Riggers on boats, docks and wet process plants need a **swivel snap hook** that hangs from a chain, rope or shackle and picks up chain links, bars and sling eyes. The gear lives in salt spray and is hosed down, often with little care. Loads twist as they hang, so the hook must turn freely.

Once the load is set down, a gloved hand or a lanyard must open the hook from the side away from its mouth. If someone pulls the release while the load still hangs, the load must not fall. Shaking and knocks must not unlock the hook.

It is trade equipment at a middle price: it has to last and be worth inspecting, but it is not a showpiece. About 2,000 are wanted a year. Processes and suppliers are open.

| Need | Target or limit |
| --- | --- |
| Working load, shut and locked | 500 kg (4.9 kN), no yielding |
| Proof load | 1,000 kg; everything still moves freely afterwards |
| Breaking load | at least 2,000 kg |
| Release pulled under load | load stays on the hook |
| Mass | at most 0.8 kg |
| Length, shut | at most 175 mm |
| Lower side | takes bars up to 20 mm; at least 30 mm wide inside |
| Upper side | takes a 20 mm pin, and a tag-line clevis with a 9 mm jaw, 18 mm wide |
| Swivel | endless turning, end play at most 1.2 mm |
| Pull to release, unloaded | 15 to 50 N |
| Environment | salt water, hosing, outdoor storage |

# The design

### What the load asks for

The working load is 4.9 kN, with 9.8 kN at proof and 19.6 kN before breaking. It hangs on the swivel's axis, so the hook does not tilt. The back of any C-shaped hook stands beside that line and is bent by it.

A pulled release must not drop the load. The link therefore has to lie in a fixed bowl, and only the closure may move.

### Closing the loop

The bowl is 33 mm across, and its back is 11.5 deep and 26 thick. With the mouth open, the back sees 4,900 N × 22.25 mm = 109 N m. With its rounded edges and shallow side pockets, that gives about 199 MPa in bending plus 18 in tension, 217 MPa before any allowance for the curve and 199 × 1.21 + 18 = 259 with it. Annealed 316 yields at about 205, so the body is duplex, which yields at about 410. At proof load the back alone would see 518, so the arm has to share it.

| Choice | Taken | Alternative | Why it loses |
| --- | --- | --- | --- |
| Load path | arm ties the bowl's tip to the head | open hook with a light gate | to stay short of full plastic bending at 19.6 kN, the back must be about 13.5 deep in place of 11.5: 19.6 kN × 23.25 mm = 456 N m, against 410 MPa × 26 × 13.5²/4 = 486 N m |
| Release | fixed bowl, arm opens | bowl that tips out under load | a stray pull drops the load |
| Lock | plunger sloping 19° | level plunger | the arm's top leaves level and would slide off the nose |
| Swivel | plain washer and bush | ball thrust bearing | unsealed balls and races pit in salt water |

The arm turns on a pin in the bowl's forked tip. At its top, a lip hangs on a ledge of the head, straight above the hinge, so the tie force does not turn the arm. I estimate its share at 1.4 kN, still to be tested. On about 30 mm² of lip that is 47 MPa. The 6 mm pin, in double shear, sees 1,400/(2 × 28) = 25 MPa.

The lip must pass over the ledge and yet take load early. The gap is 0.05. Lip and ledge are each held within 0.02 of their height from the hinge hole, so it runs from 0.01 to 0.09.

### Keeping the link off the tongue

The arm's thin tongue passes through the fork and ends in a heel under the bowl. When the arm falls open, the heel rises and lifts the link toward the mouth. Shut, it lies 0.35 below the bowl, so a straight bar bears on the two cheeks. The tongue is 9 wide in a 10 slot; bosses 9.8 wide at the hinge keep it off the cheeks.

### A lock that load cannot push back

The plunger rises toward its nose at 19°, so an arm trying to open presses across it. The nose tapers at 3.5° a side, well under the friction angle of steel on steel. The seat's roof clears it by about 0.2, so the plunger locks but does not carry the load.

The nose stands 8 mm out of the head. It needs 8.9 mm of travel to clear the front face, and the stroke is 9.5. A shoulder on the stem stops the pull before the coils close.

The spring is 0.8 wire, 6.8 mean diameter, with 10 active coils: 69,000 × 0.8⁴/(8 × 6.8³ × 10) = 1.12 N/mm. Compressed from 31 to 22 mm it gives 10 N, and 21 N at full stroke.

A half-latched arm is the real danger. The nose has a blunt end, and a spot face lies over the seat. Within about 1.4° of shut the nose enters and draws the arm home; further out it lands square and pushes the arm open. Its end shows at the arm's outer side, where the user can check it.

### Turning in salt water

The shank turns in a PTFE-lined bush and hangs by a nut on a bronze washer. The nut's face bears on 173 mm²: 4,900/173 = 28 MPa. The shank's weakest section is at the lock pin's hole: 4,900/141 = 35 MPa at most. Under load, washer and bush keep stainless from rubbing on stainless, and the drum is open below so that water runs out.

The nut is set by half turns of 0.75 mm, up to 0.375 from the ideal height. A 4 mm hole in the shank lets the 3 mm pin pass wherever the threads start.

### Materials and making

At 2,000 a year a wax die pays for the three shaped pieces. Milling them from solid would turn most of the bar into chips. I took duplex for them, a dearer casting than the more common 316, because it yields at about twice the stress: 316 would yield at proof load at the back, the lip's root and the eye's crown. About 410 MPa against the 315 at the lip's root leaves some room to thin body and arm. Some 100 of their 476 g would have to go; whether the stresses allow that has to be worked out. The eye's bar must stay at least as thick as it is: with its curve allowed for, the crown sees about 296 × 1.31 = 388 MPa at proof, still to be tested.

| Piece | Material | Process and what it asks |
| --- | --- | --- |
| Eye, body, arm | duplex 2205 | investment cast, solution annealed and quenched, working faces machined, polished; rounded corners, stock on machined faces |
| Nut | 316 | turned and tapped; thrust face cut with the thread |
| Plunger | 316, bright drawn | turned; diameters fall from the guide to the tail |
| Plunger tail | 316 | turned, tapped, flats milled; flat floor in the hole |
| Hinge pin | 316 | turned, then riveted; needs a ductile neck |
| Thrust washer | phosphor bronze | laser cut, tumbled |
| Spring | 304 wire | coiled, closed ends |
| Pull ring | 301 spring wire | coiled in close turns |
| Bush 20 × 23 × 15 | bronze, PTFE lining | bought |
| Lock pin 3 × 26 | 301 spring steel | bought |

### Order of assembly

1. Set the arm in the fork, push in the hinge pin and rivet its neck. Check the lip's gap.
2. Open the arm; insert the spring, then the plunger.
3. Screw the tail on with thread locker until it is tight on the rod's dog point, then wind on the ring.
4. Press the bush into the eye. Lay washer and nut inside the bow.
5. Pass the shank up and screw it into the nut. Set the end play and drive in the lock pin.
6. Proof-load, then check latch and swivel.

### Check against the brief

| Target | Verdict |
| --- | --- |
| 500 kg, no yielding | To be tested. Estimates at the back: 143 MPa, and 197 with the widest lip gap and most hinge play, against 410. The eye's crown, taken as a ring under a narrow pin, sees 4,900 × 20.5/π over 216 mm³ = 148 MPa, and 148 × 1.31 = 194 with its curve allowed for |
| 1,000 kg proof | To be tested. Estimates are 224 MPa at the back, 315 at the lip's root and 388 at the eye's crown, against 410; the crown has little to spare, so its stress must be worked out more closely, and the bar thickened if need be |
| 2,000 kg breaking | To be tested |
| Release pulled under load | To be tested. The link stays in the fixed bowl, and at 500 kg the back alone sees an estimated 259 MPa, against 410 |
| Mass 0.8 kg | **Missed:** 0.90 kg; body and arm must lose some 100 g |
| Length 175 mm | Met: 157 mm |
| Lower side | Met: mouth about 28 mm with the arm hanging open, for bars of 20; bowl 33 mm, where 30 is asked |
| Upper side | Met: 24.9 mm for the 20 mm pin at the narrowest place, beside the clevis pad; the pad is 8 mm thick for the 9 mm jaw, and flat over 20.5 mm for its width of 18 |
| Swivel | Met: endless, 0.2 to 1.0 mm of play, with 1.2 allowed |
| Pull 15 to 50 N | Met: 21 N at full stroke |
| Opening from the back | To be tried with gloves and a lanyard; the ring is 22 mm wide inside |
| Shaking and knocks | Not shown. What jolt overcomes the spring's 10 N must be worked out, then tested |
| Salt water | To be tested. Spring, ring and lock pin are of 304 and 301, which pit sooner than 316; if they don't last, they must change to 316 |
| Middle price | Not costed |

Weak spots, all still open:

- **Rating.** It holds only with the arm locked. With the release pulled the back is alone, so it may be thinned only as far as it still carries 4.9 kN without yielding.
- **Closing.** The arm does not swing up by itself; the user must press it home. The ring can be left alone: the lip's groove passes over the nose, and the spot face pushes the plunger back about 4 mm, against 10 + 1.12 × 4 = 14.5 N, until the nose snaps in. This is still to be tested.
- **Nose engagement.** The spot face leaves only 4.7 mm of the nose under the seat's roof. The force that it holds there has to be worked out.
- **Heel height.** Casting scatter of about 0.37 can use up the heel's 0.35 drop, so a rare piece will put some load on the tongue. A low heel or a curved link can leave the arm further open, so the user must press it home and look for the nose. Until it latches, the load hangs on the back alone, which by estimate carries the working load without yielding, but not the proof load. The heel's height must be held closer, by machining or gauging. Pressing the arm home must be tried with low heels and curved links.
- **Snap-back.** Let go from full stroke, the plunger stops with an estimated 5 kN. That is about 310 MPa in the M5 × 0.5 stud, against some 400 for drawn bar. The collar's end face sees 5,000/19.5 = 256 MPa, above the 205 of annealed 316, and may bed in: it needs a wider face or a cushion. The 310 leaves out the thread's notch, so the stud's fatigue must be worked out before release. Life under repeated snaps is to be tested.

The model that follows does not have a thinner body and arm yet.

design.py (build123d, millimetres) builds the pieces and their assembly, and ends with product, the parts list, where each made piece names the folder of its shop programs. Its other words: bodies: what moves as one, the first standing still; joins: how the copies of a body hold; joints: a tree, each at 0 in the pose drawn; after: joints that move first; holds_by: the pair that keeps a setting, or hand, or load; stops: copies that meet at the end of a range; springs: their two ends; order: each copy with the way it comes from, and how far; show: about six seconds of the product at work; stands: false if it is held, hung or bolted down; mounted: what a wall, door or bench holds; set: formed after fitting; slack: loose by nature, but captive; in_place: wound, tied or threaded where it sits; carries: the load of its use; yearly: how many are made in a year; spec: the ratings, loads, sizes and flows of such a product; tolerances: datums, sizes and fits that matter, by piece.

FILE: design.py
"""Stainless quick-release swivel hook, for 500 kg with its arm locked. It is opened with the load off."""
from math import acos, degrees, radians, tan

from build123d import *


STEEL = "stainless steel 316"
DUPLEX = "duplex stainless steel 2205"  # the three castings: 316 would yield at proof load
STOCK, LIP_STOCK = 0.8, 0.5  # left for machining: on shank, head and the drum's bore; on lip and ledge
EDGE = 0.4  # small chamfers and rounds

# Body. It, the arm and the eye have their origin at the centre of the bowl, on the swivel's axis.
BOWL_R, OUTER_R = 16.5, 28
TOP, BACK_X = 39.5, 20.5  # the head's top face, and where the back meets it
FRONT, JAW_SLOPE = -16.5, 19  # the face that the arm shuts on, and the head's underside
STEP_X, STEP_Z, STEP_R = -12.8, 35, 1  # the ledge that the arm hangs on by its lip
BODY_T = 26
BODY_EDGE, FRONT_EDGE = 2, 0.6
POCKET_DEPTH, POCKET_FLOOR = 1.5, 0.8
POCKET_CORNER, POCKET_TIP, POCKET_EDGE = 1, 1.6, 0.3
TRIANGLE_W, TRIANGLE_H, TRIANGLE_PITCH = 11.5, 12, 12
TRIANGLE_X, TRIANGLE_FOOT, TRIANGLE_TOP = 4, 26, 37
POCKET_TOP, POCKET_FOOT, INNER_RIM, OUTER_RIM = 22.8, -7.5, 2.8, 3

# Hinge
TIP_R = (OUTER_R - BOWL_R) / 2
HINGE_ANGLE = 229
HINGE = Vector(BOWL_R + TIP_R, 0).rotate(Axis.Z, HINGE_ANGLE)
BOSS_D = 10.6
BOSS_W = BODY_T + 1.5
SLOT_W, SLOT_R, SLOT_END = 10, 40, 5.5  # the fork's slot ends in the arc of a side cutter
PIN_HOLE, DIMPLE_D = 6, 1.6
NECK_HOLE, NECK_L, RIVET_D, PIN_LEAD = 4.5, 3, 7, 1  # the pin's shoulder and riveted neck in the rear cheek
PIN_D, NECK_D = PIN_HOLE - 0.03, NECK_HOLE - 0.1
PIN_END = BOSS_W / 2
PIN_SHOULDER, SINK = PIN_END - NECK_L, (RIVET_D - NECK_D) / 2
UPSET = 1.8  # the neck stands so far out before it is riveted

# Arm. Shut, its lip closes the loop of the load straight above the hinge, so that the load does not turn it.
ARM_BACK, ARM_TIP = -29, (-20.3, 40.2)
LIMB_R = (FRONT - ARM_BACK) / 2
HEEL_ANGLE, HEEL_CORNER, HEEL_END_R = 286, (-2, -27.8), 22
HEEL_DROP = 0.35  # shut, the heel lies so far under the bowl: a straight pin bears on the cheeks alone
LIP_X, LIP_TOP = -13.4, 39.4
LIP_GAP, LIP_PLACE = 0.05, 0.02  # lip and ledge are both milled and gauged from the hinge's hole
LIP_Z = STEP_Z + LIP_GAP
GROOVE_D, GROOVE_Z = 8, 32.7  # lets the lip pass over the nose
LAND_RISE, LAND_DEPTH = 2.4, 2.6  # a spot face over the seat: the nose goes home or lands square, and cannot wedge
LIP_R, HEEL_R, LIMB_EDGE, TONGUE_EDGE = 1.3, 2.5, 1.2, 1
LIMB_W, LIMB_BACK_W, TONGUE_W = BODY_T, BODY_T - 4, SLOT_W - 1
HUB_D, HUB_W = 9, SLOT_W - 0.2  # bosses that keep the tongue off the cheeks
GRIPS, GRIP_START, GRIP_PITCH, GRIP_R, GRIP_DEPTH = 4, 5.5, 6, 5, 0.4
SEAT_D, SEAT_DROP = 8.2, 0.1  # a through hole whose roof clears the nose by 0.2: the plunger only locks
OPEN = 134

# Latch. Lengths run along the bore, from the head's front face toward the back.
BORE_Z, BORE_SLOPE = 29.9, 19
BORE_D, ROD_BORE, BORE_DEPTH = 8, 5.2, 34
NOSE, NOSE_D, NOSE_FACE, NOSE_CHAMFER = 8, 7, 5, 0.4  # so blunt that it pushes an unlatched arm open
GUIDE, STEM_D, STROKE = 12, 5.7, 9.5  # the stem's end stops the pull on the bore's step
STEM_END = BORE_DEPTH - STROKE
GUIDE_D = BORE_D - 0.06
SPRING_D, SPRING_WIRE, SPRING_COILS, SPRING_FREE = 7.6, 0.8, 10, 31
SPRING_FITTED = BORE_DEPTH - GUIDE
COLLAR_D, COLLAR_L, COLLAR_AT, RECESS_D = 8, 7.5, 36.5, 8.5  # the tail's collar stops the plunger in a recess
STUD_D, STUD_PITCH, STUD_L, RUN_OUT = 5, 0.5, 6.5, 1  # the rod ends in ISO thread M5 x 0.5, set with thread locker
POINT_D, POINT_L = STUD_D - 2 * EDGE, 1.5  # the tail is tightened on the stud's dog point
STUD_END, TAPPED = COLLAR_AT + STUD_L, STUD_L - 1.5 * STUD_PITCH
POINT_AT = STUD_END - POINT_L
TAIL_D, TAIL_FLATS, FLATS_AT, TAIL_END = 6, 4, 45, 53
RING_D, RING_WIRE, RING_PITCH, RING_WRAP = 25, 1.4, 1.45, 700
RING_HOLE, RING_AT = 3.3, 50
RING_R = (RING_D - RING_WIRE) / 2

# Swivel. It is open below, so that water runs through.
SHANK_D, SHANK_L, SHANK_CHAMFER = 18, 33, 1
PITCH, THREAD_L = 1.5, 12.5  # ISO thread M18 x 1.5
RELIEF_D, RELIEF_W, SHANK_R = 15.7, 4, 1  # rounded undercut and root
BUSH_BORE, BUSH_D, BUSH_L, BUSH_SUNK = 20, 23, 15, 1  # plain bush to ISO 3547, pressed in from below
JOURNAL_D = BUSH_BORE - 0.06
BUSH_SEAT, THREAD_HOLE = BUSH_L + 2 * BUSH_SUNK, SHANK_D + 0.6
END_PLAY, PRESS = 0.6, 0.06  # the swivel's play and the oversize of pressed pieces
NUT_D, NUT_H, NUT_FLATS, NUT_TURN = 25, 9.5, 22, 20  # a vise holds the flats while the hook is screwed in
WASHER_T, SPOT_D, SPOT_DEPTH = 1.5, NUT_D + 0.4, 1  # the thrust washer lies in a spot face
LOCK_D, LOCK_L, LOCK_WALL = 3, 26, 0.6  # spring pin ISO 8752, right through both walls of the nut
LOCK_H, LOCK_PROUD, LOCK_TURN = 4, 0.8, -45
# The nut is set by half turns, 0.375 off at worst: the pin passes the shank wherever the threads start
LOCK_HOLE = LOCK_D + 1

# Eye
BAR_D, EYE_W, BOW_Z = 13, 28, 101.5
LEG_X = (EYE_W + BAR_D) / 2
DRUM_D, DRUM_TOP, DRUM_CONE, FOOT_D = 47, 61, 10, 27
DRUM_EDGE, FOOT_EDGE, LEG_BLEND, PAD_EDGE = 1.2, 0.7, 1, 1
DRUM_FOOT, WASHER_Z = TOP + END_PLAY, DRUM_TOP - SPOT_DEPTH
DRUM_H, NUT_Z = DRUM_TOP - DRUM_FOOT, WASHER_Z + WASHER_T
PAD_W, PAD_H, PAD_FLAT, PAD_Z = 19.2, 24, 20.5, 91
PAD_T = 8

BORE = Plane((FRONT, 0, BORE_Z), x_dir=(0, 1, 0), z_dir=Vector(1, 0, 0).rotate(Axis.Y, BORE_SLOPE))
SEAT = BORE.shift_origin(BORE.origin - BORE.y_dir * SEAT_DROP)
PIVOT = Plane.XZ.shift_origin((HINGE.X, 0, HINGE.Y))
LOCK = Plane((0, 0, NUT_Z + LOCK_H), z_dir=Vector(1, 0, 0).rotate(Axis.Z, NUT_TURN + LOCK_TURN))
UP = (Align.CENTER, Align.CENTER, Align.MIN)


def side_edges(part):
    """The edges of the two broad faces of a piece that lies in the XZ plane."""
    faces = part.faces().sort_by(Axis.Y)
    return faces[0].edges() + faces[-1].edges()


def hook_outline(inner_rim=0, outer_rim=0):
    """The C of the body, run out past the front face. Less its rims, it bounds the long pocket."""
    inner, outer = BOWL_R + inner_rim, OUTER_R - outer_rim
    throat = Vector(0, inner).rotate(Axis.Z, -JAW_SLOPE)
    jaw = throat + Vector(-2 * BOWL_R, 0).rotate(Axis.Z, -JAW_SLOPE)
    with BuildSketch() as outline:
        with BuildLine():
            back = TangentArc((outer, 0), (BACK_X - outer_rim, TOP + STOCK), tangent=(0, 1))
            Polyline(back @ 1, (jaw.X, TOP + STOCK), jaw, throat)
            bowl = CenterArc((0, 0), inner, 90 - JAW_SLOPE, HINGE_ANGLE - 450 + JAW_SLOPE)
            belly = CenterArc((0, 0), outer, 0, HINGE_ANGLE - 360)
            TangentArc(bowl @ 1, belly @ 1, tangent=bowl % 1)
        make_face()
        fillet(outline.vertices().sort_by_distance(back @ 1)[0], BODY_EDGE + 0.2)
    return outline.sketch


def pockets():
    """Three triangles and the long pocket, on both sides of the body."""
    with BuildSketch() as shapes:
        add(hook_outline(INNER_RIM, OUTER_RIM))
        with Locations((FRONT, POCKET_FOOT)):
            Rectangle(OUTER_R - FRONT, POCKET_TOP - POCKET_FOOT, align=Align.MIN, mode=Mode.INTERSECT)
        rows = shapes.vertices().group_by(Axis.Y)
        fillet(rows[0] + rows[-1].sort_by(Axis.X)[1:], POCKET_CORNER)
        fillet(shapes.vertices().sort_by(Axis.X)[0], POCKET_TIP)
        for i, foot, turn in ((-1, TRIANGLE_FOOT, 0), (0, TRIANGLE_TOP, 180), (1, TRIANGLE_FOOT, 0)):
            with Locations(Location((TRIANGLE_X + i * TRIANGLE_PITCH, foot), turn)):
                Polygon((-TRIANGLE_W / 2, 0), (TRIANGLE_W / 2, 0), (0, TRIANGLE_H))
            fillet(shapes.vertices(Select.LAST), POCKET_CORNER)
    with BuildPart() as recess:
        with BuildSketch(Plane.XZ.offset(BODY_T / 2 - POCKET_DEPTH)):
            add(shapes.sketch)
        extrude(amount=2 * POCKET_DEPTH)
        fillet(recess.faces().group_by(Axis.Y)[-1].edges(), POCKET_FLOOR)
        mirror(about=Plane.XZ)
    return recess.part


def body_casting():
    """The body as cast, without its shank."""
    ledge = STEP_Z + LIP_STOCK
    with BuildPart() as body:
        with BuildSketch(Plane.XZ):
            add(hook_outline())
        extrude(amount=BODY_T / 2, both=True)
        fillet(side_edges(body).filter_by_position(Axis.X, FRONT - TIP_R, OUTER_R), BODY_EDGE)
        with BuildSketch(Plane.XZ) as front:
            Polygon((2 * FRONT, 0), (FRONT, 0), (FRONT, ledge), (STEP_X, ledge), (STEP_X, 2 * TOP), (2 * FRONT, 2 * TOP))
            fillet(front.vertices().group_by(Axis.Y)[1], STEP_R)
        extrude(amount=BODY_T, both=True, mode=Mode.SUBTRACT)
        fillet(body.edges(Select.NEW), FRONT_EDGE)
        add(pockets(), mode=Mode.SUBTRACT)
        fillet(body.edges(Select.NEW), POCKET_EDGE)
        with BuildPart() as boss:
            with Locations(PIVOT):
                Cylinder(BOSS_D / 2, BOSS_W)
            fillet(boss.edges().filter_by(GeomType.CIRCLE), EDGE)
        with Locations(PIVOT.offset(-PIN_END)):  # the rivet's countersink
            Cone(RIVET_D / 2, NECK_D / 2, SINK, align=UP, mode=Mode.SUBTRACT)
    return body.part


def make_body():
    end = TOP + SHANK_L
    relief = end - THREAD_L
    shoulder = relief - RELIEF_W
    with BuildPart() as body:
        add(body_casting())
        split(bisect_by=Plane.XY.offset(TOP), keep=Keep.BOTTOM)
        with BuildSketch(Plane.XZ) as shank:
            Polygon((0, STEP_Z), (BUSH_D / 2, TOP), (JOURNAL_D / 2, TOP), (JOURNAL_D / 2, shoulder), (RELIEF_D / 2, shoulder),
                    (RELIEF_D / 2, relief), (SHANK_D / 2, relief), (SHANK_D / 2, end), (0, end))
            root = shank.vertices().sort_by_distance((JOURNAL_D / 2, TOP))[0]
            fillet([root, *shank.vertices().group_by(Axis.X)[1]], SHANK_R)
            chamfer(shank.vertices().sort_by_distance((SHANK_D / 2, end))[0], SHANK_CHAMFER)
            chamfer(shank.vertices().sort_by_distance((JOURNAL_D / 2, shoulder))[0], EDGE)
        revolve()
        with BuildSketch(Plane.XZ) as ledge:
            Polygon((FRONT - STEP_R, STEP_Z - 2 * STEP_R), (FRONT + STEP_R, STEP_Z), (STEP_X, STEP_Z), (STEP_X, TOP),
                    (FRONT - STEP_R, TOP))
            fillet(ledge.vertices().sort_by_distance((STEP_X, STEP_Z))[0], STEP_R)
        extrude(amount=BODY_T, both=True, mode=Mode.SUBTRACT)
        with BuildSketch(Plane.XZ):
            with Locations((SLOT_END - SLOT_R, HINGE.Y)):
                Circle(SLOT_R)
        extrude(amount=SLOT_W / 2, both=True, mode=Mode.SUBTRACT)
        with Locations(PIVOT.offset(PIN_END)):
            CounterBoreHole(NECK_HOLE / 2, PIN_HOLE / 2, PIN_END + PIN_SHOULDER, BOSS_W)
        with Locations(BORE.reverse()):
            CounterBoreHole(ROD_BORE / 2, BORE_D / 2, BORE_DEPTH, TAIL_END)
        with Locations(BORE.offset(TAIL_END)):
            Hole(RECESS_D / 2, TAIL_END - COLLAR_AT)
        with Locations(LOCK):
            Cylinder(LOCK_HOLE / 2, NUT_D, mode=Mode.SUBTRACT)
    return body.part


def arm_casting():
    """The arm in its shut place, without the bosses of its hub."""
    lip = LIP_Z - LIP_STOCK
    with BuildPart() as arm:
        with BuildSketch(Plane.XZ) as limb:
            with BuildLine():
                back = TangentArc((ARM_BACK, 0), ARM_TIP, tangent=(0, 1))
                Polyline(ARM_TIP, (LIP_X, LIP_TOP), (LIP_X, lip), (FRONT, lip), (FRONT, 0))
                CenterArc((FRONT - LIMB_R, 0), LIMB_R, 180, 180)
            make_face()
            fillet(limb.vertices().sort_by_distance((FRONT, lip))[0], STEP_R)
            fillet([limb.vertices().sort_by_distance(p)[0] for p in (ARM_TIP, (LIP_X, LIP_TOP), (LIP_X, lip))], LIP_R)
        extrude(amount=LIMB_W, both=True)
        with BuildSketch():  # the limb's sides are crowned toward its back
            with BuildLine():
                crown = TangentArc((LIP_X + 1, LIMB_W / 2), (ARM_BACK - 1, LIMB_BACK_W / 2), tangent=(-1, 0))
                Polyline(crown @ 1, (ARM_BACK - 1, 0), (LIP_X + 1, 0), crown @ 0)
            make_face()
            mirror(about=Plane.XZ)
        extrude(amount=2 * TOP, both=True, mode=Mode.INTERSECT)
        fillet(side_edges(arm), LIMB_EDGE)
        with BuildSketch(Plane.XZ):  # thumb grip
            spots = [(GRIP_START + i * GRIP_PITCH) / back.length for i in range(GRIPS)]
            with Locations([back @ t + (back % t).rotate(Axis.Z, 90) * (GRIP_R - GRIP_DEPTH) for t in spots]):
                Circle(GRIP_R)
        extrude(amount=LIMB_W, both=True, mode=Mode.SUBTRACT)
        with BuildPart() as tongue:
            with BuildSketch(Plane.XZ) as heel:
                with BuildLine():
                    saddle = CenterArc((HEEL_DROP, 0), BOWL_R + HEEL_DROP, 180, HEEL_ANGLE - 180)
                    TangentArc((ARM_BACK, 0), HEEL_CORNER, tangent=(0, -1))
                    RadiusArc(saddle @ 1, HEEL_CORNER, HEEL_END_R)
                    Line((ARM_BACK, 0), (FRONT, 0))
                make_face()
                fillet(heel.vertices().sort_by_distance(HEEL_CORNER)[0], HEEL_R)
            extrude(amount=TONGUE_W / 2, both=True)
            fillet(side_edges(tongue).filter_by(GeomType.CIRCLE), TONGUE_EDGE)
    return arm.part


def make_arm():
    with BuildPart() as arm:
        add(arm_casting())
        with Locations(PIVOT):
            Cylinder(HUB_D / 2, HUB_W)
            Cylinder(PIN_HOLE / 2, HUB_W, mode=Mode.SUBTRACT)
        with BuildSketch(Plane.XZ):  # the lip's underside
            with Locations((FRONT, LIP_Z)):
                RectangleRounded(GROOVE_D, GROOVE_D, STEP_R, align=(Align.MIN, Align.MAX))
        extrude(amount=LIMB_W, both=True, mode=Mode.SUBTRACT)
        with Locations(Plane((FRONT, 0, GROOVE_Z), z_dir=(1, 0, 0)), SEAT * Pos(0, LAND_RISE, -LAND_DEPTH)):
            Cylinder(GROOVE_D / 2, NOSE, align=UP, mode=Mode.SUBTRACT)
        with Locations(SEAT):
            Cylinder(SEAT_D / 2, 4 * NOSE, mode=Mode.SUBTRACT)
    return arm.part


def eye_casting():
    """The eye without its bore."""
    with BuildPart() as eye:
        with BuildLine(Plane.XZ):
            Line((-LEG_X, DRUM_FOOT), (-LEG_X, BOW_Z))
            CenterArc((0, BOW_Z), LEG_X, 180, -180)
            Line((LEG_X, BOW_Z), (LEG_X, DRUM_FOOT))
        with BuildSketch(Plane.XY.offset(DRUM_FOOT)):
            with Locations((-LEG_X, 0)):
                Circle(BAR_D / 2)
        sweep()
        with BuildPart() as drum:
            with Locations((0, 0, DRUM_FOOT)):
                Cylinder(DRUM_D / 2, DRUM_H, align=UP)
            fillet(drum.edges().sort_by(Axis.Z)[-1], DRUM_EDGE)
        fillet(eye.edges(Select.NEW), LEG_BLEND)
        with BuildSketch(Plane.XZ):  # the underside rises toward the rim
            with Locations((FOOT_D / 2, DRUM_FOOT)):
                Polygon((0, 0), (DRUM_D, 0), (DRUM_D, DRUM_D * tan(radians(DRUM_CONE))))
        revolve(mode=Mode.SUBTRACT)
        fillet(eye.faces().filter_by(GeomType.CONE)[0].outer_wire().edges(), FOOT_EDGE)
        with BuildSketch(Plane.YZ):  # the flat that a clevis passes over
            with Locations(Location((PAD_T / 2, PAD_Z), 90)):
                Trapezoid(PAD_FLAT + 2 * PAD_T, PAD_T, 45, align=(Align.CENTER, Align.MAX))
            mirror(about=Plane.YZ)
        extrude(amount=-DRUM_D, mode=Mode.SUBTRACT)
        with BuildPart() as pad:
            with BuildSketch(Plane.XZ):
                with Locations((-LEG_X, PAD_Z)):
                    Ellipse(PAD_W / 2, PAD_H / 2)
            extrude(amount=PAD_T / 2, both=True)
            fillet(side_edges(pad), PAD_EDGE)
    return eye.part


def make_eye():
    with BuildPart() as eye:
        add(eye_casting())
        with Locations((0, 0, DRUM_FOOT)):
            Cylinder(BUSH_D / 2, BUSH_SEAT, align=UP, mode=Mode.SUBTRACT)
            chamfer(eye.edges(Select.LAST).sort_by(Axis.Z)[0], EDGE)
            Cylinder(THREAD_HOLE / 2, DRUM_H, align=UP, mode=Mode.SUBTRACT)
        with Locations((0, 0, WASHER_Z)):
            Cylinder(SPOT_D / 2, SPOT_DEPTH, align=UP, mode=Mode.SUBTRACT)
    return eye.part


def make_washer():
    with BuildPart() as washer:
        Cylinder(NUT_D / 2, WASHER_T, align=UP)
        Hole(THREAD_HOLE / 2)
    return washer.part


def make_nut():
    with BuildPart() as nut:
        Cylinder(NUT_D / 2, NUT_H, align=UP)
        chamfer(nut.edges().filter_by(GeomType.CIRCLE), EDGE)
        Box(NUT_D, NUT_FLATS, NUT_H, align=UP, mode=Mode.INTERSECT)
        Hole(SHANK_D / 2)
        with Locations(Location((0, 0, LOCK_H), LOCK_TURN) * Plane.YZ.location):
            Hole(LOCK_D / 2)
    return nut.part


def make_plunger():
    """Along z, with z = 0 at the head's front face when the plunger is home."""
    with BuildPart() as plunger:
        with BuildSketch(Plane.XZ) as half:
            Polygon((0, -NOSE), (NOSE_FACE / 2, -NOSE), (NOSE_D / 2, NOSE_CHAMFER - NOSE), (GUIDE_D / 2, 0),
                    (GUIDE_D / 2, GUIDE), (STEM_D / 2, GUIDE), (STEM_D / 2, STEM_END), (STUD_D / 2, STEM_END),
                    (STUD_D / 2, POINT_AT - EDGE), (POINT_D / 2, POINT_AT), (POINT_D / 2, STUD_END), (0, STUD_END))
            chamfer(half.vertices().sort_by_distance((GUIDE_D / 2, GUIDE))[0], EDGE / 2)
        revolve()
    return plunger.part


def make_tail():
    """The eye on the plunger's end, with the plunger's origin."""
    with BuildPart() as tail:
        with Locations((0, 0, COLLAR_AT)):
            Cylinder(COLLAR_D / 2, COLLAR_L, align=UP)
            Cylinder(TAIL_D / 2, TAIL_END - COLLAR_AT, align=UP)
        rims = tail.edges().filter_by(GeomType.CIRCLE).sort_by(Axis.Z)
        chamfer([rims[0], rims[-1]], EDGE)
        with Locations([(side * (TAIL_FLATS + TAIL_D) / 2, 0, FLATS_AT) for side in (1, -1)]):
            Box(TAIL_D, TAIL_D, TAIL_END, align=UP, mode=Mode.SUBTRACT)
        with Locations(Plane.XY.offset(COLLAR_AT).reverse()):
            CounterBoreHole((STUD_D - STUD_PITCH) / 2, STUD_D / 2, TAPPED, STUD_L)
        with Locations(Plane.YZ.shift_origin((0, 0, RING_AT))):
            Hole(RING_HOLE / 2)
    return tail.part


def make_hinge_pin(riveted=True):
    """A shoulder rivet, its neck toward +z: riveting cannot pinch the fork."""
    head = [(NECK_D / 2, PIN_END - SINK), (RIVET_D / 2, PIN_END), (RIVET_D / 2 - EDGE, PIN_END + EDGE), (0, PIN_END + EDGE)]
    plain = [(NECK_D / 2, PIN_END + UPSET), (0, PIN_END + UPSET)]
    with BuildPart() as pin:
        with BuildSketch(Plane.XZ):
            Polygon((0, DIMPLE_D / 2 - PIN_END), (DIMPLE_D / 2, -PIN_END), (PIN_D / 2 - EDGE, -PIN_END),
                    (PIN_D / 2, EDGE - PIN_END), (PIN_D / 2, PIN_SHOULDER - PIN_LEAD), (PIN_D / 2 - EDGE, PIN_SHOULDER),
                    (NECK_D / 2, PIN_SHOULDER), *(head if riveted else plain))
        revolve()
    return pin.part


def make_spring():
    with BuildPart() as spring:
        Cylinder(SPRING_D / 2, SPRING_FITTED, align=UP)
        Hole(SPRING_D / 2 - SPRING_WIRE)
    return spring.part


def make_ring():
    """A split ring about z. Its wire starts on +x."""
    with BuildPart() as ring:
        with BuildLine():
            coil = Helix(RING_PITCH, RING_PITCH * RING_WRAP / 360, RING_R)
        with BuildSketch(Plane(coil @ 0, z_dir=coil % 0)):
            Circle(RING_WIRE / 2)
        sweep(is_frenet=True)
    return ring.part

def make_bush():
    with BuildPart() as bush:
        Cylinder((BUSH_D + PRESS) / 2, BUSH_L, align=UP)
        chamfer(bush.edges().filter_by(GeomType.CIRCLE), EDGE)
        Hole(BUSH_BORE / 2)
    return bush.part


def make_lock_pin():
    """As squeezed into its hole; it is sold 0.3 to 0.5 over size."""
    with BuildPart() as pin:
        Cylinder((LOCK_D + PRESS) / 2, LOCK_L, align=UP)
        chamfer(pin.edges().filter_by(GeomType.CIRCLE), EDGE)
        Hole(LOCK_D / 2 - LOCK_WALL)
        Box(LOCK_D, 0.3, LOCK_L, align=(Align.MIN, Align.CENTER, Align.MIN), mode=Mode.SUBTRACT)
    return pin.part


HANG = Pos(0, 0, 60.2)  # the height of the bowl's centre
SWING = PIVOT.location * Rot(0, 0, OPEN) * PIVOT.location.inverse()
RING_EYE = BORE.offset(RING_AT).origin

if __name__ == "__main__":
    ring_place = Pos(RING_EYE) * Rot(0, 90, 0) * Pos(RING_R, 0, -RING_PITCH)
    assembly = Compound(children=[
        HANG * make_eye(),  # Eye-1
        HANG * Pos(0, 0, DRUM_FOOT + BUSH_SUNK) * make_bush(),  # Bush-1
        HANG * Pos(0, 0, WASHER_Z) * make_washer(),  # Thrust washer-1
        HANG * make_body(),  # Body-1
        HANG * Pos(0, 0, NUT_Z) * Rot(0, 0, NUT_TURN) * make_nut(),  # Nut-1
        HANG * LOCK.location * Pos(0, 0, NUT_D / 2 + LOCK_PROUD - LOCK_L) * make_lock_pin(),  # Lock pin-1
        HANG * SWING * make_arm(),  # Arm-1
        HANG * PIVOT.reverse().location * make_hinge_pin(),  # Hinge pin-1
        HANG * BORE.location * make_plunger(),  # Plunger-1
        HANG * BORE.location * make_tail(),  # Plunger tail-1
        HANG * BORE.location * Pos(0, 0, GUIDE) * make_spring(),  # Spring-1
        HANG * ring_place * make_ring(),  # Ring-1
    ])


def at(point):
    return list(Vector(point) + HANG.position)


# The arm swings on until the round end of its limb meets the underside of the bowl.
SHOULDER = Vector(FRONT - LIMB_R, 0) - HINGE
REACH = acos((HINGE.length ** 2 + SHOULDER.length ** 2 - (OUTER_R + LIMB_R) ** 2) / (2 * HINGE.length * SHOULDER.length))
WIDE_OPEN = round(360 - degrees(REACH) - SHOULDER.get_angle(-HINGE) - OPEN, 1)
PULL = list(BORE.z_dir)
FORWARD = list(-BORE.z_dir)
RATING = 4900  # newtons

product = {
    "name": "Quick-release swivel hook",
    "yearly": 2000,
    "pieces": {
        "Eye": {"folder": "eye", "material": DUPLEX, "finish": "stainless steel"},
        "Body": {"folder": "body", "material": DUPLEX, "finish": "stainless steel", "threads": [
            {"male": True, "d": SHANK_D, "pitch": PITCH, "from": [0, 0, TOP + SHANK_L], "to": [0, 0, TOP + SHANK_L - THREAD_L]}]},
        "Arm": {"folder": "arm", "material": DUPLEX, "finish": "stainless steel"},
        "Nut": {"folder": "nut", "material": STEEL, "finish": "stainless steel", "threads": [
            {"male": False, "d": SHANK_D, "pitch": PITCH, "from": [0, 0, 0], "to": [0, 0, NUT_H]}]},
        "Thrust washer": {"folder": "washer", "material": "phosphor bronze", "finish": "bronze"},
        "Plunger": {"folder": "plunger", "material": STEEL, "finish": "stainless steel", "threads": [
            {"male": True, "d": STUD_D, "pitch": STUD_PITCH, "from": [0, 0, POINT_AT], "to": [0, 0, COLLAR_AT - RUN_OUT]}]},
        "Plunger tail": {"folder": "tail", "material": STEEL, "finish": "stainless steel", "threads": [
            {"male": False, "d": STUD_D, "pitch": STUD_PITCH, "from": [0, 0, COLLAR_AT], "to": [0, 0, COLLAR_AT + TAPPED]}]},
        "Hinge pin": {"folder": "hinge_pin", "material": STEEL, "finish": "stainless steel", "set": True},
        "Spring": {"folder": "spring", "material": "stainless steel 304", "finish": "stainless steel"},
        "Ring": {"folder": "ring", "material": "stainless spring steel 301", "finish": "stainless steel"},
        "Bush": {"bought": "plain bush ISO 3547 20 x 23 x 15, bronze with PTFE lining", "material": "phosphor bronze",
                 "finish": "bronze", "inside": "dark grey plastic", "grams": 12},
        "Lock pin": {"bought": "slotted spring pin ISO 8752 3 x 26", "material": "stainless spring steel 301",
                     "finish": "stainless steel", "grams": 0.9},
    },
    "bodies": {
        "eye": ["Eye-1", "Bush-1", "Thrust washer-1"],
        "hook": ["Body-1", "Nut-1", "Lock pin-1", "Hinge pin-1", "Spring-1"],
        "arm": ["Arm-1"],
        "plunger": ["Plunger-1", "Plunger tail-1"],
        "ring": ["Ring-1"],
    },
    "joins": [["Bush-1", "Eye-1", "press"], ["Lock pin-1", "Nut-1", "press"], ["Hinge pin-1", "Body-1", "stake"]],
    "joints": [
        {"name": "swivel", "type": "hinge", "on": "eye", "moves": "hook", "at": at((0, 0, DRUM_TOP)), "axis": [0, 0, 1]},
        # The plunger can also turn in its bore, as far as the ring lets it
        {"name": "pull", "type": "slide", "on": "hook", "moves": "plunger", "at": at(BORE.origin), "axis": PULL,
         "range": [0, STROKE]},
        # Let go, the arm hangs plumb, 11 degrees short of its open stop; shut, the plunger holds it
        {"name": "arm", "type": "hinge", "on": "hook", "moves": "arm", "at": at(PIVOT.origin), "axis": [0, -1, 0],
         "range": [-OPEN, WIDE_OPEN], "after": {"pull": STROKE}, "holds_by": "posed"},
        {"name": "ring", "type": "hinge", "on": "plunger", "moves": "ring", "at": at(RING_EYE), "axis": [0, -1, 0],
         "slack": True},
    ],
    "stops": [
        {"joint": "pull", "at": 0, "between": ["Plunger tail-1", "Body-1"]},
        {"joint": "pull", "at": STROKE, "between": ["Plunger-1", "Body-1"]},
        {"joint": "arm", "at": -OPEN, "between": ["Arm-1", "Body-1"]},
        {"joint": "arm", "at": WIDE_OPEN, "between": ["Arm-1", "Body-1"]},
    ],
    "springs": [{"copy": "Spring-1", "from": ["plunger", at(BORE.offset(GUIDE).origin)],
                 "to": ["hook", at(BORE.offset(BORE_DEPTH).origin)]}],
    "order": [
        {"put": ["Body-1"]},
        {"put": ["Arm-1"], "from": [-1, 0, 0], "travel": 40},
        {"put": ["Hinge pin-1"], "from": [0, -1, 0], "travel": 35},
        {"put": ["Spring-1"], "from": FORWARD, "travel": 45},
        {"put": ["Plunger-1"], "from": FORWARD, "travel": 60},
        {"put": ["Plunger tail-1"], "from": PULL, "travel": 20},
        {"put": ["Ring-1"], "in_place": "threaded"},
        {"group": "swivel eye", "steps": [
            {"put": ["Eye-1"]},
            {"put": ["Bush-1"], "from": [0, 0, -1], "travel": 20},
            {"put": ["Thrust washer-1"], "path": [[0, 0, 3], [0, -40, 0]]},
            {"put": ["Nut-1"], "path": [[0, 0, 3], [0, -40, 0]]}]},
        {"put": ["@swivel eye"], "from": [0, 0, 1], "travel": 40},  # the shank is screwed into the nut
        {"put": ["Lock pin-1"], "from": list(LOCK.z_dir), "travel": 45},
    ],
    "show": [
        {"move": {"pull": STROKE, "ring": 60}, "seconds": 0.6},
        {"move": {"arm": -OPEN}, "seconds": 1.2},
        {"move": {"pull": 0, "ring": 0}, "seconds": 0.5},
        {"move": {"swivel": 360}, "seconds": 2},
        {"move": {"pull": STROKE, "ring": 60}, "seconds": 0.6},
        {"move": {"arm": 0}, "seconds": 0.7},
        {"move": {"pull": 0, "ring": 0}, "seconds": 0.5},
    ],
    "tolerances": {  # ledge and lip, each from its hinge hole
        name: {"datums": [[HINGE.X, y, HINGE.Y + PIN_HOLE / 2], [HINGE.X, GROOVE_D, z]],
               "features": [{"at": [HINGE.X, GROOVE_D, z], "place": LIP_PLACE}]}
        for name, y, z in (("Body", -SLOT_W, STEP_Z), ("Arm", 0, LIP_Z))},
    # The rating holds only with the arm shut and latched
    "carries": [{"on": ["Body-1"], "newtons": RATING}],
    "spec": {"size": [None, None, 190], "grams": 900,
             "loads": [{"on": "Body-1", "newtons": RATING, "way": [0, 0, -1], "at": at((0, 0, -BOWL_R))},
                       {"joint": "pull", "newtons": 100}, {"joint": "arm", "newtons": 150}]},
    "stands": False,
    "mounted": ["Eye-1"],  # it hangs by its eye, free to swing
}
